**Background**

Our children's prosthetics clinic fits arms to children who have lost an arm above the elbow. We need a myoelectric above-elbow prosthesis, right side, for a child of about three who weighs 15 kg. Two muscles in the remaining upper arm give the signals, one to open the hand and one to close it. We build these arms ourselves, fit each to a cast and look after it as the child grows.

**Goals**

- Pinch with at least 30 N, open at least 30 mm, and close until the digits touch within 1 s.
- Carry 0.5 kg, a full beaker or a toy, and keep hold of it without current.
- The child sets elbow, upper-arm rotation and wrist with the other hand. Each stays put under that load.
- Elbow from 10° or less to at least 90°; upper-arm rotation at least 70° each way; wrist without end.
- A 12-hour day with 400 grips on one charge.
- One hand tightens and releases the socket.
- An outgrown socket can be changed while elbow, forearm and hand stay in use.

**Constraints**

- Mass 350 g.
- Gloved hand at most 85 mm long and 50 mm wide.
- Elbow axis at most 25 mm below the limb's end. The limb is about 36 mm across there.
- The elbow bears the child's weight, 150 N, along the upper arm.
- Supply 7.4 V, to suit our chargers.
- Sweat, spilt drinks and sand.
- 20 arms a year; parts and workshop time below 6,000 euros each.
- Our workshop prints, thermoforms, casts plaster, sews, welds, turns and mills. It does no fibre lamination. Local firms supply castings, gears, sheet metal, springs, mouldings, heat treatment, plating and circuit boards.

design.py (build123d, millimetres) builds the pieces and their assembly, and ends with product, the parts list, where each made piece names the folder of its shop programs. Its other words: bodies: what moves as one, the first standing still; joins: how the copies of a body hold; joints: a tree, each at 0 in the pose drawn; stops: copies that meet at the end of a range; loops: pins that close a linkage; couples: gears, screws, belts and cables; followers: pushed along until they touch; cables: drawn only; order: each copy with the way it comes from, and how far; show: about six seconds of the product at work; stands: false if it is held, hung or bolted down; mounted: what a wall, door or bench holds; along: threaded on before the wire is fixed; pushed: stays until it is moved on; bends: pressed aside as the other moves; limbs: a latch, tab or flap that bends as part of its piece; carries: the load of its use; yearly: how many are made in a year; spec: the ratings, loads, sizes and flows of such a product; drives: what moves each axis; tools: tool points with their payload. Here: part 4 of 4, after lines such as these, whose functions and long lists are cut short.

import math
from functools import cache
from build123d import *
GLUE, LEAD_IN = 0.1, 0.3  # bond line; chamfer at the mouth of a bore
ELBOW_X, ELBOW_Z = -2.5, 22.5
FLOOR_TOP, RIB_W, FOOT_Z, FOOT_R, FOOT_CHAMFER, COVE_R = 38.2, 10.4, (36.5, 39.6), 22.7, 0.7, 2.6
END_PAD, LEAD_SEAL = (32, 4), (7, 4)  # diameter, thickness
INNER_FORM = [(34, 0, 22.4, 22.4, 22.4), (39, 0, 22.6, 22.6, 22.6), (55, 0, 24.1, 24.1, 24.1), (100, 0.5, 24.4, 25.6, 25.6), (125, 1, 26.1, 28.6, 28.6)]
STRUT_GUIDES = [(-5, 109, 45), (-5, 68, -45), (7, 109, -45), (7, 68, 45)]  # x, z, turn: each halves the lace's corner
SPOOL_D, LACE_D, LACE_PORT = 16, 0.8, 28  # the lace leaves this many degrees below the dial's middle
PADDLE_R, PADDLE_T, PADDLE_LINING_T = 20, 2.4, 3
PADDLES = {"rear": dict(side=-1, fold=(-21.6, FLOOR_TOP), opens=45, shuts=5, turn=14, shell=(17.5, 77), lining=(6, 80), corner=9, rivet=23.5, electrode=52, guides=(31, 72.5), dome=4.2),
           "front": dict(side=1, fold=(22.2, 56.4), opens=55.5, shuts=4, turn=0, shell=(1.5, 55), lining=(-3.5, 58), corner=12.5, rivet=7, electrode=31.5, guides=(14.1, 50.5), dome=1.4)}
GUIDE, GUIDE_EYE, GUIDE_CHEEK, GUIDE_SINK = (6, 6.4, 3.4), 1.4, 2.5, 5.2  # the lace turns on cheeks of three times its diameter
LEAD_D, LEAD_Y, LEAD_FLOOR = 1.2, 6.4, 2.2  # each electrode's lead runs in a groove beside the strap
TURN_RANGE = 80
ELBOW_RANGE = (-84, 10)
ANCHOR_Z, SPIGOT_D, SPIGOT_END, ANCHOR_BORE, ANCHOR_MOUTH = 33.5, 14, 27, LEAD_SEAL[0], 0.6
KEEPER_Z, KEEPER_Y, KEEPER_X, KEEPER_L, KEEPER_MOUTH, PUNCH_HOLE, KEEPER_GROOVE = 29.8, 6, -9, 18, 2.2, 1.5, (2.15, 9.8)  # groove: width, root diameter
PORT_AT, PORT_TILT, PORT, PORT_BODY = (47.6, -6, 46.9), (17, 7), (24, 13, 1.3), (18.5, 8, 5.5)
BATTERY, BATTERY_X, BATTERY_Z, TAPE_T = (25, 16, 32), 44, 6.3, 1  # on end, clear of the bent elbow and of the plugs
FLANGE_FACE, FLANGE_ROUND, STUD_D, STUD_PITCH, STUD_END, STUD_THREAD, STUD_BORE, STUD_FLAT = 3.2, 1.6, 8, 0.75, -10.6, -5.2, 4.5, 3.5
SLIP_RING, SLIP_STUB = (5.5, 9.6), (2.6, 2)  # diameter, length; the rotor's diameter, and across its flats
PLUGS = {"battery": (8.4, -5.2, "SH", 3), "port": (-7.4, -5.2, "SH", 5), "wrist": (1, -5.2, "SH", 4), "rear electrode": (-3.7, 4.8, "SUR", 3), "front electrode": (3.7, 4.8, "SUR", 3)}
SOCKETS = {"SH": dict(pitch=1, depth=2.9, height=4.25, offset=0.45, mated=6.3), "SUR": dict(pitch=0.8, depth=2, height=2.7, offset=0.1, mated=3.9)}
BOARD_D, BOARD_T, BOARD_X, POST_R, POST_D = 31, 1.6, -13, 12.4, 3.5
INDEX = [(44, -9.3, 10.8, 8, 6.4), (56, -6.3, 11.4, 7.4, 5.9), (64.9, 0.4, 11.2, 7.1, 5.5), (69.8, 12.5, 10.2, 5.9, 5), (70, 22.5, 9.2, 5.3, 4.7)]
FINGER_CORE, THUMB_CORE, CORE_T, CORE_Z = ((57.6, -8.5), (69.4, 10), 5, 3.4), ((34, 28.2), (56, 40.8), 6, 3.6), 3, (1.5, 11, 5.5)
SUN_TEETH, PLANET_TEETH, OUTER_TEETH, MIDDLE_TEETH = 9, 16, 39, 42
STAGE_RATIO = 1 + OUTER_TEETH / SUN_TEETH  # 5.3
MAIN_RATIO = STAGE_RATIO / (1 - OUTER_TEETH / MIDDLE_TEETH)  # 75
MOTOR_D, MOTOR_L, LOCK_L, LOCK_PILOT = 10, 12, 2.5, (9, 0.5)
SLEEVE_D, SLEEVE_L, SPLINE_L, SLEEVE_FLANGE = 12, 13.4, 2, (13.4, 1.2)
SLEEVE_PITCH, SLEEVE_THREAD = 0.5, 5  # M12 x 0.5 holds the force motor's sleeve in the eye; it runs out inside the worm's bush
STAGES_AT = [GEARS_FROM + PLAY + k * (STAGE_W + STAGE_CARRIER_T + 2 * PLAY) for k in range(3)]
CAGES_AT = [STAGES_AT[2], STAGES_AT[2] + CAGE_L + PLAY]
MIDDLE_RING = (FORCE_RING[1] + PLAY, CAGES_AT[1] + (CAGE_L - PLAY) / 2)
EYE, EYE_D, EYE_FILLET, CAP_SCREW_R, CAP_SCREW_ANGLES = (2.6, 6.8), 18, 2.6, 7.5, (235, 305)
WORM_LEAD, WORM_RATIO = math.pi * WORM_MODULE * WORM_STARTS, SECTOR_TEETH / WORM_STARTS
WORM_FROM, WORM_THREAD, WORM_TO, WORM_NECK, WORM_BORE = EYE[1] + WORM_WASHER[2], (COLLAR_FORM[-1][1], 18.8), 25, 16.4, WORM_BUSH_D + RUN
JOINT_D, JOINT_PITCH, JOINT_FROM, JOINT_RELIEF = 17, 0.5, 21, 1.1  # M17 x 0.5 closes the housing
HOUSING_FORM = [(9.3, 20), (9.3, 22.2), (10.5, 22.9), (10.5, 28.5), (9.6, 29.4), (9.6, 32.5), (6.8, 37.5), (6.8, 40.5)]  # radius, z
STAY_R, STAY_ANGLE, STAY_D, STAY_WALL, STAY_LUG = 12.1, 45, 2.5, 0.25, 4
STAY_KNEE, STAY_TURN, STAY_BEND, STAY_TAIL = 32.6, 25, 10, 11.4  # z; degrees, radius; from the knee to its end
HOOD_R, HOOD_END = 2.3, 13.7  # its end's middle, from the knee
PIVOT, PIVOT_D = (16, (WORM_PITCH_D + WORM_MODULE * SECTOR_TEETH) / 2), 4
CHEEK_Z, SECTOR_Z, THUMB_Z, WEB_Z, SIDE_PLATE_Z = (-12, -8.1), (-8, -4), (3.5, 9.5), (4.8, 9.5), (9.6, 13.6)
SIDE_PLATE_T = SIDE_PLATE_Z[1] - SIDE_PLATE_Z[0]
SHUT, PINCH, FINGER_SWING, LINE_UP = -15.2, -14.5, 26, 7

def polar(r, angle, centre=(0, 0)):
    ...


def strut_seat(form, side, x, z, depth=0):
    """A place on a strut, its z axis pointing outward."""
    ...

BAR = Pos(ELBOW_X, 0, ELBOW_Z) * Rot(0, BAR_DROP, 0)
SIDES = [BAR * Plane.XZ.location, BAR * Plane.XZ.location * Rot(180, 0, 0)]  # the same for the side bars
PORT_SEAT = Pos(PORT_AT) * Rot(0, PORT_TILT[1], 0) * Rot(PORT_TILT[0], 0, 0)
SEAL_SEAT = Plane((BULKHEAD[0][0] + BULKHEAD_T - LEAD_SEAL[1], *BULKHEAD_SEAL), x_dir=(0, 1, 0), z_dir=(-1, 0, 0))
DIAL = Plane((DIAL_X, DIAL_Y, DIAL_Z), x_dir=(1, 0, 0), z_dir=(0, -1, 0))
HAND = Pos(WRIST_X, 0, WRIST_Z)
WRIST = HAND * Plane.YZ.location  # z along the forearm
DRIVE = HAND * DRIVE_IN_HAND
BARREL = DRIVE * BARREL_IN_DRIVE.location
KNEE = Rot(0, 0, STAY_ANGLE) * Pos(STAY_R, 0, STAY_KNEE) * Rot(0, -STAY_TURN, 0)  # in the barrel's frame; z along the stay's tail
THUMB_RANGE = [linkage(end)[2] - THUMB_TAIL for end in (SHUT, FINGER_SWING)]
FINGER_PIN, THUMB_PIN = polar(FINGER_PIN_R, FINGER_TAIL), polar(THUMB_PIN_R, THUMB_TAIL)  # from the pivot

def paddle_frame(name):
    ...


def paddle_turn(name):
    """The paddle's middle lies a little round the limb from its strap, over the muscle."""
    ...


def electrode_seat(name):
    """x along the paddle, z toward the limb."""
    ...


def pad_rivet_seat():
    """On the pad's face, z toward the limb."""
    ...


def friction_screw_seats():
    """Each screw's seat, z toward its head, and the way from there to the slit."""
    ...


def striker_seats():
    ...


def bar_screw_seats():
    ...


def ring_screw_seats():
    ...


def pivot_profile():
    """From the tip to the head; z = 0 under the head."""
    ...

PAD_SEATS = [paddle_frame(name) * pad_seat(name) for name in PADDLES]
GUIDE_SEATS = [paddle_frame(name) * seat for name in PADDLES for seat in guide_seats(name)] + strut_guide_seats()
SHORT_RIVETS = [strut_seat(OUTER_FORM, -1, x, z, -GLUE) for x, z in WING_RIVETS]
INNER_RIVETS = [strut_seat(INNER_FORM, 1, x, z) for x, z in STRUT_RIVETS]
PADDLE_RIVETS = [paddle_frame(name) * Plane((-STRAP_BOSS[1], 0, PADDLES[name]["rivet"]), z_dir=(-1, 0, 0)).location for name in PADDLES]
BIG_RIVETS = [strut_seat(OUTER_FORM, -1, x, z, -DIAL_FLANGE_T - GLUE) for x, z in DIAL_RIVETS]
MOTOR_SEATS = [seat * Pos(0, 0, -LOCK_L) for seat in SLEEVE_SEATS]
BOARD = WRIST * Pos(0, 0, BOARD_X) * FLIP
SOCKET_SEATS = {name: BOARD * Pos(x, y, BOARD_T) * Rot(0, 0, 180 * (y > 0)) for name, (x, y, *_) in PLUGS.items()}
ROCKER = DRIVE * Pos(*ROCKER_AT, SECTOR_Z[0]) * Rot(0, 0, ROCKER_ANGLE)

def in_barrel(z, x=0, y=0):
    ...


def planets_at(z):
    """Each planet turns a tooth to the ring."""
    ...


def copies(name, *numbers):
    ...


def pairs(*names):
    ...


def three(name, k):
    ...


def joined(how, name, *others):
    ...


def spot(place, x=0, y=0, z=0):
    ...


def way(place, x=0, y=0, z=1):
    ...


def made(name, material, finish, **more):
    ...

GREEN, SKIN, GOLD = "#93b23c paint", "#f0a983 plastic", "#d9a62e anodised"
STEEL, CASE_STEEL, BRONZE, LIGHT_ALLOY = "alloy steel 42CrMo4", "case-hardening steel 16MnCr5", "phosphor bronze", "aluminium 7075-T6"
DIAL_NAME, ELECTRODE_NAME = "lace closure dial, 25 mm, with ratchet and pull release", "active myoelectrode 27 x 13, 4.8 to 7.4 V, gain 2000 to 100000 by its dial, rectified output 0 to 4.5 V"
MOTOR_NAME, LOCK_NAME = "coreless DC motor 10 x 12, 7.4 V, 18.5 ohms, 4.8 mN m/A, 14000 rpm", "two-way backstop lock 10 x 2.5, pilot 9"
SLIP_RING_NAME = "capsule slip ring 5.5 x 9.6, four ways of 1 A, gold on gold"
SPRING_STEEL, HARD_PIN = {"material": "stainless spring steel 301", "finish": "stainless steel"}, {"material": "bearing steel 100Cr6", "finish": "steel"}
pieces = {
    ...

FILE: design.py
    **made("Motor sleeve", LIGHT_ALLOY, GOLD, threads=[{"male": True, "d": SLEEVE_D, "pitch": SLEEVE_PITCH, "from": [0, 0, -SLEEVE_L], "to": [0, 0, SLEEVE_THREAD - SLEEVE_L]}]),
    **made("Finger group", LIGHT_ALLOY, GOLD), **made("Thumb", LIGHT_ALLOY, GOLD),
    **made("Side plate", LIGHT_ALLOY, GOLD, threads=[{"male": False, "d": 3, "pitch": 0.5, "from": [*PIVOT, 0], "to": [*PIVOT, SIDE_PLATE_T]}]),
    **made("Pivot screw", STEEL, "steel", threads=[{"male": True, "d": 3, "pitch": 0.5, "from": [0, 0, pivot_profile()[0][1]], "to": [0, 0, pivot_profile()[2][1]]}]),
    **made("Gear housing", LIGHT_ALLOY, GOLD, threads=[{"male": False, "d": JOINT_D, "pitch": JOINT_PITCH, "from": [0, 0, HOUSING_FORM[0][1]], "to": [0, 0, WORM_TO - JOINT_RELIEF]}]),
    **made("Worm", CASE_STEEL, "polished steel", threads=[{"male": True, "d": JOINT_D, "pitch": JOINT_PITCH, "from": [0, 0, JOINT_FROM], "to": [0, 0, WORM_TO]}]),
    **made("Bearing collar", LIGHT_ALLOY, GOLD), **made("Worm washer", "acetal (POM)", "black plastic"),
    **made("Nose cap", LIGHT_ALLOY, GOLD), **made("Stay", "stainless steel 304", "stainless steel"),
    **made("Pivot bush", BRONZE, "bronze"), **made("Worm bush", BRONZE, "bronze"), **made("Fast sleeve", BRONZE, "bronze"),
    **made("Worm sector", BRONZE, "bronze"), **made("Rocker", STEEL, "steel"),
    **made("Force ring", STEEL, "steel"), **made("Middle ring", STEEL, "steel"), **made("Fast ring", STEEL, "steel"),
    **made("Stage sun", STEEL, "steel"), **made("Main sun", STEEL, "steel"), **made("Stage planet", BRONZE, "bronze"), **made("Main planet", STEEL, "steel"),
    **made("Stage carrier", STEEL, "steel"), **made("Cage plate", STEEL, "steel"), **made("Stage pin", STEEL, "steel"), **made("Cage pin", STEEL, "steel"),
    **made("End cap", "resin", "#d9a98a plastic"), **made("Index cover", "resin", "#ecc3a5 plastic"), **made("Middle cover", "resin", "#ecc3a5 plastic"),
    **made("Thumb cover", "resin", "#ecc3a5 plastic"), **made("Ring filler", "silicone", "#ecc3a5 rubber"), **made("Little filler", "silicone", "#ecc3a5 rubber"),
    **made("Glove", "silicone", SKIN),
    "Dial housing": {"bought": DIAL_NAME, "material": "PA6", "finish": "#2a2528 plastic", "grams": 3},
    "Dial knob": {"bought": DIAL_NAME, "material": "PA6", "finish": "#1c1a1c plastic", "grams": 5},
    "Electrode": {"bought": ELECTRODE_NAME, "material": "ABS", "finish": "#e2bb90 plastic", "grams": 4},
    "Signal contact": {"bought": ELECTRODE_NAME, "material": "titanium grade 2", "finish": "titanium", "grams": 0.1},
    "Reference contact": {"bought": ELECTRODE_NAME, "material": "titanium grade 2", "finish": "titanium", "grams": 0.1},
    "Rivet cap": {"bought": "two-piece cap rivet, cap 6 mm", "material": "brass C260", "finish": "nickel", "grams": 0.2},
    "Dial rivet cap": {"bought": "two-piece cap rivet, cap 8.5 mm", "material": "brass C260", "finish": "nickel", "grams": 0.3},
    "Short rivet post": {"bought": "two-piece cap rivet, post for a 4.5 mm grip", "material": "brass C260", "finish": "nickel", "grams": 0.2},
    "Long rivet post": {"bought": "two-piece cap rivet, post for a 6 mm grip", "material": "brass C260", "finish": "nickel", "grams": 0.2},
    "Lace guide": {"bought": "rivet-on lace loop with flared eye, for lace to 1 mm", "material": "stainless steel 304", "finish": "blackened steel", "grams": 0.7},
    "Guide post": {"bought": "countersunk rivet post for a lace loop, 2.4 mm grip", "material": "brass C260", "finish": "nickel", "grams": 0.2},
    "Lead seal": {"bought": "slit sealing insert for a 7 mm bore, two leads of 1.2 mm", "material": "silicone", "finish": "black rubber"},
    "Pad rivet": {"bought": "push-in rivet for a 2.4 mm hole, head 3.4 mm", "material": "brass C260", "finish": "nickel"},
    **{name: {"bought": f"wafer head socket screw M3x{length}", "material": "stainless steel 304", "finish": "stainless steel", "grams": 0.6,
              "threads": [{"male": True, "d": 3, "pitch": 0.5, "from": [0, 0, 0], "to": [0, 0, -length]}]} for name, length in (("Axle screw", 6), ("Bar screw", 5))},
    "Battery": {"bought": "lithium-ion battery 7.4 V 600 mAh, two 802530 cells, with protection circuit and thermistor", "finish": "#3a6fb0 plastic", "grams": 28},
    "Charging port": {"bought": "magnetic charging port with on-off switch, status light and sounder, 7.4 V 1 A", "material": "ABS", "finish": "#e9a184 plastic", "grams": 3},
    "Slip ring case": {"bought": SLIP_RING_NAME, "material": "stainless steel 304", "finish": "stainless steel", "grams": 0.7},
    "Slip ring rotor": {"bought": SLIP_RING_NAME, "material": "PA6", "finish": "black plastic", "grams": 0.3},
    **{f"{word}-way plug": {"bought": f"JST SH top-entry socket with its keyed plug, {ways} ways, 1 A", "material": "PA6", "finish": "white plastic", "grams": 0.1}
       for word, ways in (("Three", 3), ("Four", 4), ("Five", 5))},
    "Electrode plug": {"bought": "JST SUR top-entry socket with its keyed plug, 3 ways, 0.8 mm pitch, 0.5 A", "material": "PA6", "finish": "white plastic", "grams": 0.1},
    "Clutch ring": {"bought": "tolerance ring 10 x 6 for an 8.5 shaft, slip torque 3 N m", **SPRING_STEEL, "grams": 0.3, "flexible": True},
    "Motor case": {"bought": MOTOR_NAME, "material": "steel", "finish": "nickel", "grams": 3.4},
    "Motor rotor": {"bought": MOTOR_NAME, "material": "copper", "finish": "copper", "grams": 1.4},
    "Lock case": {"bought": LOCK_NAME, "material": "steel", "finish": "steel", "grams": 0.9},
    "Lock hub": {"bought": LOCK_NAME, "material": "steel", "finish": "steel", "grams": 0.5},
    "Strap screw": {"bought": "ISO7380 M2.5x6"}, "Friction screw": {"bought": "ISO7380 M4x16"}, "Ball screw": {"bought": "ISO7045 M2x8"}, "Strut screw": {"bought": "ISO10642 M3x6"},
    "Panel screw": {"bought": "ISO10642 M2x6"}, "Panel insert": {"bought": "INSERT M2x3"}, "Side screw": {"bought": "ISO10642 M2x8"},
    "Foot screw": {"bought": "ISO10642 M2.5x6"}, "Board screw": {"bought": "ISO7045 M2x14"}, "Cap screw": {"bought": "ISO7045 M1.6x5"},
    "Wrist nut": {"bought": "ISO4035 M8x0.75"}, "Ring screw": {"bought": "ISO10642 M2x5"},
    "Bumper": {"bought": "push-in stem bumper 4 x 2 for a 2 mm hole", "material": "rubber NBR", "finish": "black rubber"},
    "Disc spring": {"bought": "disc spring DIN 2093 C16, 16 x 8.2 x 0.4, 0.9 high when free", **SPRING_STEEL, "grams": 0.5, "flexible": True},
    "Clamp springs": {"bought": "stack of six disc springs DIN 2093 A8, 8 x 4.2 x 0.4, three nested pairs, 3 high when free", **SPRING_STEEL, "grams": 0.7},
    "Elbow springs": {"bought": "stack of nine disc springs DIN 2093 A8, 8 x 4.2 x 0.4, three nests of three, 4.2 high when free", **SPRING_STEEL, "grams": 1},
    "Striker": {"bought": "hardened pull-out dowel 4 x 20, tapped M2", **HARD_PIN},
    **{name: {"bought": f"hardened dowel ISO 8734, {size}", **HARD_PIN}
       for name, size in (("Keeper pin", "2 x 18"), ("Turntable stop pin", "3 x 6"), ("Rocker pin", "2 x 8"), ("Rocker pivot", "4 x 8"))},
    "Sector stop pin": {"bought": "ISO2338 3x6"}, "Grip stop pin": {"bought": "ISO2338 3x8"}, "Side dowel": {"bought": "ISO2338 2x6"}, "Foot dowel": {"bought": "ISO2338 2x4"},
}

PLUG_COPIES, FILLERS = ["Three-way plug-1", "Four-way plug-1", "Five-way plug-1", *pairs("Electrode plug")], ["Ring filler-1", "Little filler-1"]
bodies = {
    "socket": ["Outer strut-1", "Inner strut-1", "Anchor ring-1"],
    "dial": ["Dial knob-1"],
    "elbow body": ["Elbow block-1", "Elbow ball-1", "Elbow cover-1", "Turntable liner-1", "Clamp springs-1", "Elbow springs-1",
                   *pairs("Axle bush", "Ball screw", "Keeper pin", "Friction screw", "Bumper")],
    "forearm": ["Axle-1", "Forearm shell-1", "Charging port-1", "Access panel-1", "Battery tape-1", "Battery-1", "Wrist ring-1", "Wrist bush-1", "Front friction washer-1",
                "Wrist sleeve-1", "Lead seal-2", "Controller-1", "Slip ring rotor-1", *PLUG_COPIES, *three("Ring screw", 0),
                *pairs("Striker", "Bar screw", "Side bar", "Axle screw", "Panel screw", "Panel insert", "Board post", "Board screw")],
    "hand": ["Hand flange-1", "Keyed washer-1", "Wrist nut-1", "Slip ring case-1", "Foot dowel-1", "Chassis-1", "Side plate-1", "Side dowel-1", "Pivot screw-1", "End cap-1",
             "Motor sleeve-1", "Force ring-1", "Worm bush-1", "Worm washer-1", "Fast sleeve-1", "Nose cap-1", "Stay-1", "Rocker pivot-1", "Grip stop pin-1",
             "Sector stop pin-1", "Glove-1", *FILLERS, *pairs("Disc spring", "Motor case", "Lock case", "Foot screw", "Side screw", "Cap screw")],
    "sector": ["Worm sector-1"],
    "fingers": ["Finger group-1", "Clutch ring-1", "Rocker pin-1", "Index cover-1", "Middle cover-1"],
    "thumb": ["Thumb-1", "Pivot bush-1", "Rocker pin-2", "Thumb cover-1"],
    "rocker": ["Rocker-1"],
    "worm": ["Worm-1", "Bearing collar-1", "Gear housing-1", "Fast ring-1"],
    "middle ring": ["Middle ring-1"],
    "force rotor": ["Motor rotor-1", "Lock hub-1", "Stage sun-1"],
    "first carrier": ["Stage carrier-1", *three("Stage pin", 0), "Stage sun-2"],
    "second carrier": ["Stage carrier-2", *three("Stage pin", 1), "Main sun-1"],
    "force cage": [*copies("Cage plate", 1, 2), *three("Cage pin", 0)],
    "fast cage": [*copies("Cage plate", 3, 4), *three("Cage pin", 1)],
    "fast rotor": ["Motor rotor-2", "Lock hub-2", "Main sun-2"],
}

# The fast motor runs until the digits touch, then the force motor, 28 times slower, squeezes. The couples spread both runs over one stroke
FORCE_SHARE = 0.02
CAGE_RATIO = MAIN_RATIO / STAGE_RATIO
FAST_CAGE_RATIO = (FORCE_SHARE - 1) * CAGE_RATIO  # as seen from the worm
# Each planetary set: its carrier, what that turns in, its planets and its ring
SETS = [("first carrier", "hand", three("Stage planet", 0), "Force ring-1"), ("second carrier", "hand", three("Stage planet", 1), "Force ring-1"),
        ("force cage", "hand", three("Main planet", 0), "Force ring-1"), ("fast cage", "worm", three("Main planet", 1), "Fast ring-1")]
bodies |= {planet.lower(): [planet] for _, _, planets, _ in SETS for planet in planets}
UP, DOWN, AHEAD, BACK, INWARD, OUTWARD = [0, 0, 1], [0, 0, -1], [1, 0, 0], [-1, 0, 0], [0, 1, 0], [0, -1, 0]
FORE, AFT = way(BARREL), way(BARREL, z=-1)
DIAL_TURNS = 870  # 207 mm of lace, both ends wound in


def hinge(name, on, moves, at, axis, **more):
    return {"name": name, "type": "hinge", "on": on, "moves": moves, "at": list(at), "axis": axis, **more}


def swing(name):
    return PADDLES[name]["opens"] - PADDLES[name]["shuts"]


joints = [
    # The dial ratchets on without end; its range is the turn that takes up the slack
    hinge("dial", "socket", "dial", spot(DIAL.location), INWARD, range=[0, DIAL_TURNS], holds_by=["Dial housing-1", "Dial knob-1"]),
    hinge("turntable", "socket", "elbow body", (0, 0, KEEPER_Z), UP, range=[-TURN_RANGE, TURN_RANGE], holds_by=["Turntable liner-1", "Anchor ring-1"]),
    hinge("elbow", "elbow body", "forearm", (ELBOW_X, 0, ELBOW_Z), OUTWARD, range=list(ELBOW_RANGE), holds_by=["Axle bush-2", "Axle-1"]),
    hinge("wrist", "forearm", "hand", spot(HAND), AHEAD, holds_by=["Front friction washer-1", "Hand flange-1"]),
    hinge("grip", "hand", "sector", spot(DRIVE, *PIVOT, sum(SECTOR_Z) / 2), DOWN, range=[PINCH, FINGER_SWING], after={"clutch": 0}),
    hinge("clutch", "sector", "fingers", spot(DRIVE, *PIVOT), DOWN, range=[SHUT, FINGER_SWING], after={"grip": 0}, holds_by=["Clutch ring-1", "Worm sector-1"]),
    hinge("thumb", "hand", "thumb", spot(DRIVE, *PIVOT, sum(THUMB_Z) / 2), UP),
    hinge("rocker", "hand", "rocker", spot(ROCKER), UP),
    hinge("worm", "hand", "worm", spot(in_barrel(EYE[1] + 2)), FORE, range=[WORM_RATIO * PINCH, WORM_RATIO * FINGER_SWING]),
    hinge("middle ring", "hand", "middle ring", spot(in_barrel(sum(MIDDLE_RING) / 2)), FORE),
    hinge("force rotor", "hand", "force rotor", spot(MOTOR_SEATS[0]), FORE),
    hinge("fast rotor", "hand", "fast rotor", spot(MOTOR_SEATS[1]), FORE),
]
# Each paddle swings on its strap, which bends all along and not at one fold
for n, (name, paddle) in enumerate(PADDLES.items(), 1):
    bodies[f"{name} paddle"] = [f"{name.title()} paddle-1", f"{name.title()} lining-1", f"Electrode-{n}", f"Reference contact-{n}", f"Electrode pad-{n}", f"Pad rivet-{n}", f"Rivet cap-{n + 4}",
                                f"Long rivet post-{n}", *copies("Signal contact", 2 * n - 1, 2 * n), *copies("Lace guide", 2 * n - 1, 2 * n), *copies("Guide post", 2 * n - 1, 2 * n)]
    joints.append(hinge(f"{name} paddle", "socket", f"{name} paddle", (paddle["fold"][0], 0, paddle["fold"][1]), [0, -paddle["side"], 0], range=[0, swing(name)],
                        flexes=f"{name.title()} strap-1"))
limbs = [
    {"name": "glove thumb", "of": "Glove-1", "box": [[25, 18, -4], [64.35, 52, 20]], "at": spot(DRIVE, *PIVOT), "axis": UP, "range": THUMB_RANGE},
    {"name": "glove fingers", "of": "Glove-1", "box": [[31, -30, -30], [85, 52, 30]], "at": spot(DRIVE, *PIVOT), "axis": DOWN, "range": [SHUT, FINGER_SWING], "with": FILLERS},
]
couples = [
    # The lace draws the paddles in as far as the limb lets them, and the limb or a hand opens them
    *({"follows": f"{name} paddle", "drive": "dial", "ratio": swing(name) / DIAL_TURNS, "cable": True} for name in PADDLES),
    {"follows": "worm", "drive": "grip", "ratio": WORM_RATIO, "between": ["Worm-1", "Worm sector-1"]},
    *({"follows": follows, "drive": drive, "ratio": ratio, "between": between_, "planet": True} for follows, drive, ratio, *between_ in [
        ("fast cage", "worm", FAST_CAGE_RATIO, "Main planet-4", "Fast ring-1"),
        ("fast rotor", "fast cage", STAGE_RATIO + 1 / FAST_CAGE_RATIO, "Main sun-2", "Main planet-4"),
        ("middle ring", "worm", FORCE_SHARE, "Middle ring-1", "Main planet-4"),
        ("force cage", "middle ring", CAGE_RATIO, "Main planet-1", "Middle ring-1"),
        ("second carrier", "force cage", STAGE_RATIO, "Main sun-1", "Main planet-1"),
        ("first carrier", "second carrier", STAGE_RATIO, "Stage sun-2", "Stage planet-4"),
        ("force rotor", "first carrier", STAGE_RATIO, "Stage sun-1", "Stage planet-1")]),
]
for (carrier, on, planets, ring), z in zip(SETS, STAGES_AT[:2] + CAGES_AT):
    joints.append(hinge(carrier, on, carrier, spot(in_barrel(z + 1)), FORE))
    for planet, seat in zip(planets, planets_at(z + 1)):
        joints.append(hinge(planet.lower(), carrier, planet.lower(), spot(seat), FORE))
        couples.append({"follows": planet.lower(), "drive": carrier, "ratio": -OUTER_TEETH / PLANET_TEETH, "between": [planet, ring], "planet": True})

joins = [
    ["Outer lining-1", "Outer strut-1", "glue"], ["Inner lining-1", "Inner strut-1", "glue"], *joined("glue", "End pad-1", "Outer strut-1", "Inner strut-1"),
    *joined("press", "Anchor ring-1", "Lead seal-1", "Turntable stop pin-1"),
    *(join for n, name in enumerate(("Rear", "Front"), 1) for join in (
        *joined("glue", f"{name} paddle-1", f"{name} lining-1", f"Electrode-{n}", f"{name} strap-1"), [f"Electrode pad-{n}", f"Electrode-{n}", "press"],
        [f"Pad rivet-{n}", f"{name} lining-1", "press"])),
    # A punch upsets each post inside its cap or guide
    *([cap, post, "press"] for cap, post in zip([*copies("Rivet cap", *range(1, 7)), *pairs("Dial rivet cap")], [*copies("Short rivet post", 1, 2, 3, 4), *copies("Long rivet post", 1, 2, 3, 4)])),
    *([f"Lace guide-{n}", f"Guide post-{n}", "press"] for n in range(1, len(GUIDE_SEATS) + 1)),
    *joined("glue", "Inner strut-1", *copies("Lace guide", 5, 6, 7, 8)),  # bedded in epoxy on the curved strut before they are riveted
    *joined("press", "Elbow block-1", *pairs("Keeper pin", "Bumper", "Axle bush")), ["Turntable liner-1", "Elbow block-1", "clamp"],
    ["Elbow cover-1", "Elbow ball-1", "glue"], *joined("press", "Axle-1", *pairs("Striker", "Side bar")),
    *joined("glue", "Forearm shell-1", "Charging port-1", "Wrist sleeve-1", *pairs("Panel insert")), ["Lead seal-2", "Forearm shell-1", "press"],
    *joined("glue", "Battery tape-1", "Access panel-1", "Battery-1"),
    *joined("solder", "Controller-1", *PLUG_COPIES), ["Slip ring case-1", "Hand flange-1", "glue"], ["Foot dowel-1", "Hand flange-1", "press"],
    *joined("press", "Chassis-1", "Rocker pivot-1", "Sector stop pin-1", "Side dowel-1"), ["Grip stop pin-1", "Side plate-1", "press"],
    *joined("press", "Finger group-1", "Rocker pin-1", "Clutch ring-1"), ["Rocker pin-2", "Thumb-1", "press"],
    ["Stage sun-2", "Stage carrier-1", "press"], ["Main sun-1", "Stage carrier-2", "press"],
    *(join for n, sleeve in enumerate(("Motor sleeve-1", "Fast sleeve-1"), 1) for join in (
        *joined("glue", sleeve, f"Motor case-{n}", f"Lock case-{n}"), [f"Lock hub-{n}", f"Motor rotor-{n}", "press"], *joined("press", f"Stage carrier-{n}", *three("Stage pin", n - 1)))),
    *(join for k in range(4) for join in joined("press", f"Cage plate-{k + 1}", *three("Cage pin", k // 2))),
    # Retaining compound; nothing turns on the force motor's sleeve
    *joined("glue", "Motor sleeve-1", "Force ring-1", "Worm bush-1"), ["Fast ring-1", "Gear housing-1", "glue"],
    ["Bearing collar-1", "Worm-1", "glue"], *joined("glue", "Nose cap-1", "Fast sleeve-1", "Stay-1"), ["Stay-1", "Chassis-1", "glue"],
    ["Stage sun-1", "Lock hub-1", "glue"], ["Main sun-2", "Lock hub-2", "glue"], ["Pivot bush-1", "Thumb-1", "glue"],
    # Thread locker, where the load turns both ways; a weak one on the screws of elbow and forearm and on the wrist nut, which are undone for service
    ["Worm-1", "Gear housing-1", "glue"], ["Wrist nut-1", "Hand flange-1", "glue"], ["Pivot screw-1", "Side plate-1", "glue"], *joined("glue", "Elbow block-1", *pairs("Friction screw", "Ball screw")),
    *joined("glue", "Chassis-1", "Motor sleeve-1", *pairs("Foot screw", "Side screw")), *joined("glue", "Axle-1", *pairs("Axle screw")), *joined("glue", "Side bar-2", *pairs("Bar screw")),
    *joined("glue", "Anchor ring-1", *pairs("Strap screw"), *copies("Strut screw", 1, 2, 3, 4)),
    *joined("glue", "Finger group-1", "Index cover-1", "Middle cover-1"), ["Thumb cover-1", "Thumb-1", "glue"], *joined("press", "Glove-1", *FILLERS),
]


def put(names, toward=None, travel=20, **more):
    step = {"put": [names] if isinstance(names, str) else list(names), **more}
    return step | ({"from": toward, "travel": travel} if toward else {})


def group(name, *steps):
    return {"group": name, "steps": list(steps)}


def core_way(core):
    return way(Location(), core[1][0] - core[0][0], core[1][1] - core[0][1], 0)


def riveting(cap, post, seat):
    return [put(post, way(seat, z=-1), 8), put(cap, way(seat), 8)]


def guide_steps(*numbers):
    return [step for n in numbers for step in riveting(f"Lace guide-{n}", f"Guide post-{n}", GUIDE_SEATS[n - 1])]


def motor_steps(n, sun, sleeve, front):
    return [put([f"Motor case-{n}", f"Motor rotor-{n}"]), put([f"Lock case-{n}", f"Lock hub-{n}"], front, 5), put(sun, front, 5), put(sleeve, front)]


def paddle_steps(name, n):
    seat, title = paddle_frame(name), name.title()
    inward = way(seat * paddle_turn(name), 1, 0, 0)
    return [put(f"{title} paddle-1"), *guide_steps(2 * n - 1, 2 * n), put(f"{title} strap-1", way(seat, 1, 0, 0), 15),
            put([f"Electrode-{n}", f"Reference contact-{n}", *copies("Signal contact", 2 * n - 1, 2 * n)], inward, 15), put(f"{title} lining-1", inward, 15),
            put(f"Electrode pad-{n}", inward, 15), put(f"Pad rivet-{n}", way(PAD_SEATS[n - 1] * pad_rivet_seat()), 6), *riveting(f"Rivet cap-{n + 4}", f"Long rivet post-{n}", PADDLE_RIVETS[n - 1])]

order = [
    # The grip drive
    group("force motor", *motor_steps(1, "Stage sun-1", "Motor sleeve-1", FORE), put("Worm bush-1", AFT, 16), put("Force ring-1", FORE, 15)),
    group("fast motor", *motor_steps(2, "Main sun-2", "Fast sleeve-1", AFT)),
    group("housing", put("Gear housing-1"), put("@fast motor", AFT, 30), put("Fast ring-1", AFT, 18)),
    group("worm", put("Worm-1"), put("Bearing collar-1", AFT, 8), put("@force motor", FORE, 28), put("Worm washer-1", AFT, 6)),
    *(group(f"carrier {n}", put(f"Stage carrier-{n}"), put(three("Stage pin", n - 1), AFT, 5), put(sun, FORE, 5)) for n, sun in ((1, "Stage sun-2"), (2, "Main sun-1"))),
    *(group(f"cage {k + 1}", put(f"Cage plate-{2 * k + 1}"), put(three("Cage pin", k), FORE, 6), put(three("Main planet", k), FORE, 6), put(f"Cage plate-{2 * k + 2}", FORE, 6)) for k in (0, 1)),
    # A toothed key in the force ring screws the sleeve into the eye; then the gears go in
    group("barrel", put("Chassis-1"), put(["Rocker pivot-1", "Side dowel-1"], UP, 25), put("@worm", FORE, 25), put(three("Stage planet", 0), FORE, 12), put("@carrier 1", FORE, 12),
          put(three("Stage planet", 1), FORE, 12), put("@carrier 2", FORE, 12), put("@cage 1", FORE, 12), put("Middle ring-1", FORE, 8), put("@cage 2", FORE, 8), put("@housing", FORE, 16)),
    group("nose", put("Nose cap-1"), put("Stay-1", way(BARREL * KNEE, z=-1), 5)),
    # The hand on its wrist
    group("fingers", put("Finger group-1"), put(["Clutch ring-1", "Rocker pin-1"], DOWN, 10), put("Middle cover-1", core_way(FINGER_CORE)), put("Index cover-1", core_way(FINGER_CORE))),
    group("thumb", put("Thumb-1"), put("Pivot bush-1", UP, 8), put("Rocker pin-2", DOWN, 8), put("Thumb cover-1", core_way(THUMB_CORE), 25)),
    group("side plate", put("Side plate-1"), put("Grip stop pin-1", DOWN, 8)),
    group("flange", put("Hand flange-1"), put("Foot dowel-1", AHEAD, 6), put(["Slip ring case-1", "Slip ring rotor-1"], BACK, 12)),
    group("controller", put("Controller-1"), put(PLUG_COPIES, BACK, 5)),
    group("hand", put("@barrel"), put("@nose", FORE, 48),
          put("End cap-1", AFT, 12), put(pairs("Cap screw"), AFT, 8), put("Worm sector-1", way(DRIVE, 0, 1, 0)), put("Sector stop pin-1", DOWN, 8),
          put("Rocker-1", UP, 25), put("@fingers", UP, 25), put("@thumb", UP, 25),
          put("@side plate", UP, 12), put("Pivot screw-1", DOWN, 26), put(pairs("Side screw"), UP, 10), put("@flange", BACK, 10), put(pairs("Foot screw"), BACK, 15),
          put("Front friction washer-1", BACK, 18), put("Wrist ring-1", BACK, 18), *(put(name, BACK, 16) for name in ("Wrist bush-1", "Keyed washer-1", *pairs("Disc spring"), "Wrist nut-1")),
          put(pairs("Board post"), BACK, 10), put("@controller", BACK, 10), put(pairs("Board screw"), BACK, 16)),
    # Socket, paddles and battery
    *(group(f"{name} paddle", *paddle_steps(name, n)) for n, name in enumerate(PADDLES, 1)),
    group("outer strut", put("Outer strut-1"), put("Outer lining-1", INWARD), put(["Dial housing-1", "Dial knob-1"], OUTWARD),
          *(step for n, seat in enumerate(SHORT_RIVETS, 1) for step in riveting(f"Rivet cap-{n}", f"Short rivet post-{n}", seat)),
          *(step for n, seat in enumerate(BIG_RIVETS, 1) for step in riveting(f"Dial rivet cap-{n}", f"Long rivet post-{n + 2}", seat))),
    group("inner strut", put("Inner strut-1"), *guide_steps(5, 6, 7, 8), put("Inner lining-1", OUTWARD),
          *(step for n, seat in enumerate(INNER_RIVETS, 3) for step in riveting(f"Rivet cap-{n}", f"Short rivet post-{n}", seat))),
    group("anchor", put("Anchor ring-1"), put("Turntable stop pin-1", DOWN, 8), put("Turntable washer-1", DOWN, 8)),
    group("battery", put("Access panel-1"), put("Battery tape-1", UP, 8), put("Battery-1", UP, 8)),
    group("forearm", put("Forearm shell-1"), put(pairs("Panel insert"), DOWN, 8), put("Charging port-1", way(PORT_SEAT), 10), put("Wrist sleeve-1", AHEAD, 15),
          put("Lead seal-2", BACK, 8)),
    # The elbow, and all the rest on it
    group("elbow shell", put("Elbow cover-1"), put("Elbow ball-1", UP, 45)),
    put("Elbow block-1"), put(pairs("Bumper"), DOWN, 18), put("Turntable liner-1", UP, 8),
    *(put(name, way(seat), 25) for names, (seat, _) in zip((("Clamp springs-1", "Friction screw-1"), ("Elbow springs-1", "Friction screw-2")), friction_screw_seats()) for name in names),
    put("@anchor", UP, 12), put(pairs("Keeper pin"), AHEAD, 26), put("@elbow shell", DOWN, 45), put(pairs("Ball screw"), DOWN, 25),
    *(put(f"Axle bush-{n}", way(side), 15) for n, side in enumerate(SIDES, 1)), put("Axle-1", OUTWARD, 50), *(put(f"Striker-{n}", way(seat), 25) for n, seat in enumerate(striker_seats(), 1)),
    *(put(f"{name}-{n}", way(side), 12) for name in ("Side bar", "Axle screw") for n, side in enumerate(SIDES, 1)),
    put("@outer strut", UP, 15), put("@inner strut", UP, 15), put(copies("Strut screw", 1, 2, 3, 4), UP, 8),
    # The electrodes' plugs go one by one down the anchor, past the axle's cove, out of the ball's slot and through the bulkhead; then the slit seals go on their leads
    put("@rear paddle", BACK, 30), put("@front paddle", AHEAD, 30), put(pairs("Strap clamp"), UP, 8), put(pairs("Strap screw"), UP, 8), put("Lead seal-1", UP, 8), put("End pad-1", UP, 130),
    # The battery goes in before the hand: all plugs are mated outside the wrist's mouth, and their loops are then pushed in beside the battery
    put("@forearm", way(BAR, 1, 0, 0), 75), put(pairs("Bar screw"), way(bar_screw_seats()[0]), 8), put("@battery", DOWN, 40), put(pairs("Panel screw"), DOWN, 10),
    put("@hand", AHEAD, 30), *(put(f"Ring screw-{n}", way(WRIST * seat), 8) for n, seat in enumerate(ring_screw_seats(), 1)),
    # The fillers are pushed into the glove, and all are pulled on together
    put(FILLERS, AHEAD, 20), put("Glove-1", along="Finger group-1"),
]


def cable(d, finish, *stops):
    """Each stop is a body and a point; the cable passes it toward the next one."""
    points = [Vector(point) for _, point in stops]
    runs = [(b - a).normalized() for a, b in zip(points, points[1:])]
    ways = [(a + b).normalized() for a, b in zip(runs[:1] + runs, runs + runs[-1:])]
    return {"d": d, "finish": finish, "through": [[on, [round(v, 2) for v in point], [round(v, 3) for v in toward]] for (on, _), point, toward in zip(stops, points, ways)]}


def along(on, place, *points):
    return [(on, spot(place, *point)) for point in points]


def round_paddle(name, level, first, slip):
    """The lace over a paddle's back and through one of its guides, from the outer (first -1) or inner side. Slack, it slips along the two edges."""
    paddle = PADDLES[name]
    turns = ((0.7, 46, slip[0]), (1.2, 26, slip[0] / 3), (GUIDE[2] / 2, 0, 0), (1.2, -26, slip[1] / 3), (0.7, -46, slip[1]))
    return along(f"{name} paddle", paddle_frame(name) * paddle_turn(name),
                 *((*polar(PADDLE_R + rise, 180 + paddle["side"] * first * angle, (PADDLE_R, 0)), paddle["guides"][level] + shift) for rise, angle, shift in turns))


def down_the_strut(first):
    """The lace comes in from the rear (first -1) or the front through the upper guide, and goes back out through the lower one."""
    (x, z, _), (u, w, _) = STRUT_GUIDES[first + 1:first + 3]
    places = ((x + 8 * first, z, 0.8), (x, z, GUIDE[2] / 2), (x - 3 * first, z - 7, 1.5), (u - 3 * first, w + 7, 1.5), (u, w, GUIDE[2] / 2), (u + 7 * first, w + 1, 0.8))
    return [("socket", spot(strut_seat(INNER_FORM, 1, x, z, -rise))) for x, z, rise in places]


def dial_port(angle):
    return [("dial", spot(DIAL.location, z=-2.6)), *along("socket", DIAL.location * Rot(0, 0, angle), (13.5, 0, -2.6))]


def plug(name, beside=0):
    size = SOCKETS[PLUGS[name][2]]
    return along("forearm", SOCKET_SEATS[name], *((beside * size["pitch"], size["offset"], size["mated"] + rise) for rise in (2.5, 0)))


def service_loop(side, beside, *points):
    """Spare lead beside the battery, so that the controller can be drawn 45 mm out of the forearm. Points: x, distance from the middle, z."""
    return along("forearm", Location(), *((x, side * y, z + beside) for x, y, z in points))


def electrode_lead(name, beside):
    paddle = PADDLES[name]
    side, seat = paddle["side"], paddle_frame(name)
    groove = (LEAD_FLOOR + LEAD_D / 2 + GLUE, -side * LEAD_Y)
    drop = (20.5 * side, LEAD_Y, FLOOR_TOP + 8) if paddle["fold"][1] > FLOOR_TOP else (20 * side, LEAD_Y, FOOT_Z[1] + 1)
    lane = beside * (LEAD_D + GLUE) / 2
    return cable(LEAD_D, "grey rubber", *along(f"{name} paddle", seat * electrode_seat(name), (-11, 3.5, 1.9)),
                 *along(f"{name} paddle", seat, (*groove, paddle["electrode"] - 16), (*groove, paddle["shell"][0] + 3)),
                 *along("socket", Location(), drop, (13 * side, LEAD_Y - 0.2, FOOT_Z[1] + 0.7), (9.5 * side, 5.8, FOOT_Z[1] + 0.7), (6.5 * side, 3.2, FLOOR_TOP + 0.7),
                        (2.5 * side, beside * LEAD_D, FLOOR_TOP + 0.7), (0, beside * LEAD_D, FLOOR_TOP - 2), (0.4, beside * LEAD_D, ANCHOR_Z - 1)),
                 # The bow under the axle is 10 mm longer than the straight arm needs
                 *along("elbow body", Location(), (2.2, lane, SPIGOT_END - 0.5), (2.8, lane, 18), (3.5, lane, 9), (9, lane, 6)),
                 *along("forearm", Location(), (17, lane - 1, 9 + lane), (21.5, -8, 12 + 2 * lane)),
                 *along("forearm", SEAL_SEAT.location, *((0, -beside * LEAD_D, z) for z in (1, -LEAD_SEAL[1] - 1))),
                 *service_loop(-1, 2 * lane, (48, 11, 13), (52.5, 11, 16.5), (48, 11, 20), (38, 11, 20), (34, 11, 23.7), (38, 11, 27.4), (50, 11, 26.5), (57.5, 10, 21)),
                 *plug(f"{name} electrode"))


def motor_lead(lane, beside, *rest):
    return cable(0.8, "red rubber" if beside > 0 else "grey rubber", *along("hand", WRIST, *((0.5 * lane, 0.5 * beside, z) for z in (STUD_END + SLIP_RING[1], FLANGE_FACE - 1.5))), *rest)


# Rails: the battery gives 7.4 V through a 1 A fuse and the port's switch to the controller, whose regulator gives 5 V and 20 mA to its processor and both electrodes.
# Force motor: bridge A, slip ring ways 1 and 2. Fast motor: bridge B, ways 3 and 4. Only one runs at a time, unchopped, on 0.4 A at most.
# The processor reads each shunt and stops the force motor at 0.17 A, or at 0.25 A while it winds a slipped clutch home. It watches the battery, and warns by the port's light and sounder.
# Electrodes: plugs J3 and J4, alike in series and pins, to two analogue inputs. The locks are mechanical. There is no encoder; the port's switch stops the drive.
cables = [
    # One lace, both ends on the spool, draws in both paddles at two heights
    cable(LACE_D, "black plastic", *dial_port(LACE_PORT - 180), *round_paddle("rear", 1, -1, (-8, 3)), *along("rear paddle", Location(), (-47, 20, 110)), *down_the_strut(-1),
          *round_paddle("rear", 0, 1, (0, -5)), *along("socket", Location(), (-8, -24.3, 58), (2, -25.3, 58.3), (13, -21.6, 58.7)), *round_paddle("front", 0, -1, (-8, 0)),
          *down_the_strut(1)[::-1], *along("front paddle", Location(), (43, 19, 101.5)), *round_paddle("front", 1, 1, (-1, -5)), *dial_port(-LACE_PORT)[::-1]),
    electrode_lead("rear", -1), electrode_lead("front", 1),
    *(cable(0.8, f"{colour} rubber", *along("forearm", Pos(BATTERY_X + 9, BATTERY[1] / 2, BATTERY_Z + BATTERY[2] - 3.5), (0, 0, beside)),
            *service_loop(1, beside, (49, 10.2, 35), (35, 9.8, 35), (32, 12.3, 35), (35, 14.8, 34.5), (50, 13.8, 33.5), (57.5, 10.5, 30.5)), *plug("battery", beside))
      for colour, beside in (("red", -1), ("black", 0), ("white", 1))),
    *(cable(0.8, f"{colour} rubber", *along("forearm", PORT_SEAT, (4, -PORT_BODY[1] / 2, 0.8 * beside - 3.6)),
            *service_loop(-1, 0.85 * beside, (47, 10.8, 37.5), (35, 9.8, 35.5), (32, 12.3, 35), (35, 14.8, 34), (50, 13.8, 33), (57.5, 10.5, 30.5)), *plug("port", beside))
      for beside, colour in enumerate(("white", "black", "red", "orange", "blue"), -2)),
    *(cable(0.5, f"{colour} rubber", *along("forearm", BOARD, *((0.6 * (n % 2) - 0.3, 0.6 * (n // 2) - 0.3, BOARD_T + rise) for rise in (0, SOCKETS["SH"]["mated"] + 1))), *plug("wrist", n - 1.5))
      for n, colour in enumerate(("red", "grey", "grey", "red"))),
    *(motor_lead(-1, beside, *along("hand", BARREL, (3.4 + 0.4 * beside, 4.6, 0), (1.2, 2 * beside + 0.6, 1.05))) for beside in (1, -1)),
    *(motor_lead(1, beside, *along("hand", BARREL * Rot(0, 0, STAY_ANGLE), *((r, 0.45 * beside, z) for r, z in
                                   ((10, -0.3), (STAY_R, EYE[0]), (STAY_R, STAY_KNEE - 5), (STAY_R, STAY_KNEE - 2)))),
                 *along("hand", BARREL * KNEE, *((0, 0.45 * beside, z) for z in (2, 5, STAY_TAIL)), (-1, 0.45 * beside, HOOD_END + 1.3)),
                 *along("hand", MOTOR_SEATS[1], (0, -2 * beside, -MOTOR_L - 0.5))) for beside in (1, -1)),
]


def pose(seconds, **moved):
    return {"move": dict.fromkeys(("turntable", "elbow", "wrist", "grip", "clutch"), 0) | moved, "seconds": seconds}


product = {
    "name": "Myoelectric above-elbow prosthesis for a child",
    "yearly": 20,
    "pieces": pieces,
    "bodies": bodies,
    "joins": joins,
    "joints": joints,
    "stops": [*({"joint": "turntable", "at": end, "between": ["Turntable stop pin-1", "Elbow block-1"]} for end in (-TURN_RANGE, TURN_RANGE)),
              *({"joint": "elbow", "at": end, "between": [f"Striker-{n}", "Elbow block-1"]} for n, end in enumerate(ELBOW_RANGE, 1)),
              {"joint": "grip", "at": FINGER_SWING, "between": ["Worm sector-1", "Sector stop pin-1"]},
              {"joint": "clutch", "at": SHUT, "between": ["Index cover-1", "Thumb cover-1"]}, {"joint": "clutch", "at": FINGER_SWING, "between": ["Finger group-1", "Grip stop pin-1"]}],
    "loops": [{"between": ["rocker", digit_], "type": "slot", "at": spot(DRIVE * Pos(PIVOT), *pin, sum(SECTOR_Z) / 2), "axis": UP, "along": way(ROCKER, 1, 0, 0)}
              for digit_, pin in (("fingers", FINGER_PIN), ("thumb", THUMB_PIN))],
    "couples": couples,
    "followers": [{"joint": limb, "between": [limb, cover], "pushed": True} for limb, cover in (("glove fingers", "Index cover-1"), ("glove thumb", "Thumb cover-1"))],
    "limbs": limbs,
    "bends": [*(["Glove-1", name] for name in ("Finger group-1", "Thumb-1", "Gear housing-1")), ["glove fingers", "Nose cap-1"],
              *([f"Bumper-{n}", f"Striker-{n}"] for n in (1, 2))],
    # The force motor gives the torque: 0.74 mN m through 27600 to 1 at an efficiency of 0.115, 35 N between the pads. The fast motor gives the speed: 11500 rpm through 960 to 1.
    "drives": [{"joint": "grip", "by": ["Motor case-1", "Motor rotor-1"], "rated": 2.1, "peak": 2.3, "speed": 70, "brake": True}],
    "tools": [{"on": "Index cover-1", "at": spot(HAND, *INDEX[-1][:3]), "payload_kg": 0.5}],
    "carries": [{"on": ["Finger group-1"], "newtons": 5}],
    "cables": cables,
    "order": order,
    "show": [pose(1.4, elbow=-60, turntable=35, grip=FINGER_SWING), pose(0.9, elbow=-60, turntable=35, grip=FINGER_SWING, wrist=-80), pose(0.8, elbow=-60, turntable=35, grip=-4, wrist=-80),
             pose(1.4, elbow=5, turntable=-35, grip=-4), pose(0.7), pose(1.2, dial=DIAL_TURNS)],
    "stands": False,
    "mounted": ["Outer strut-1", "Inner strut-1"],
    "spec": {"grams": 350, "volts": 7.4, "loads": [{"on": "Axle-1", "newtons": 150, "way": DOWN, "at": [ELBOW_X, 0, ELBOW_Z]}]},
}
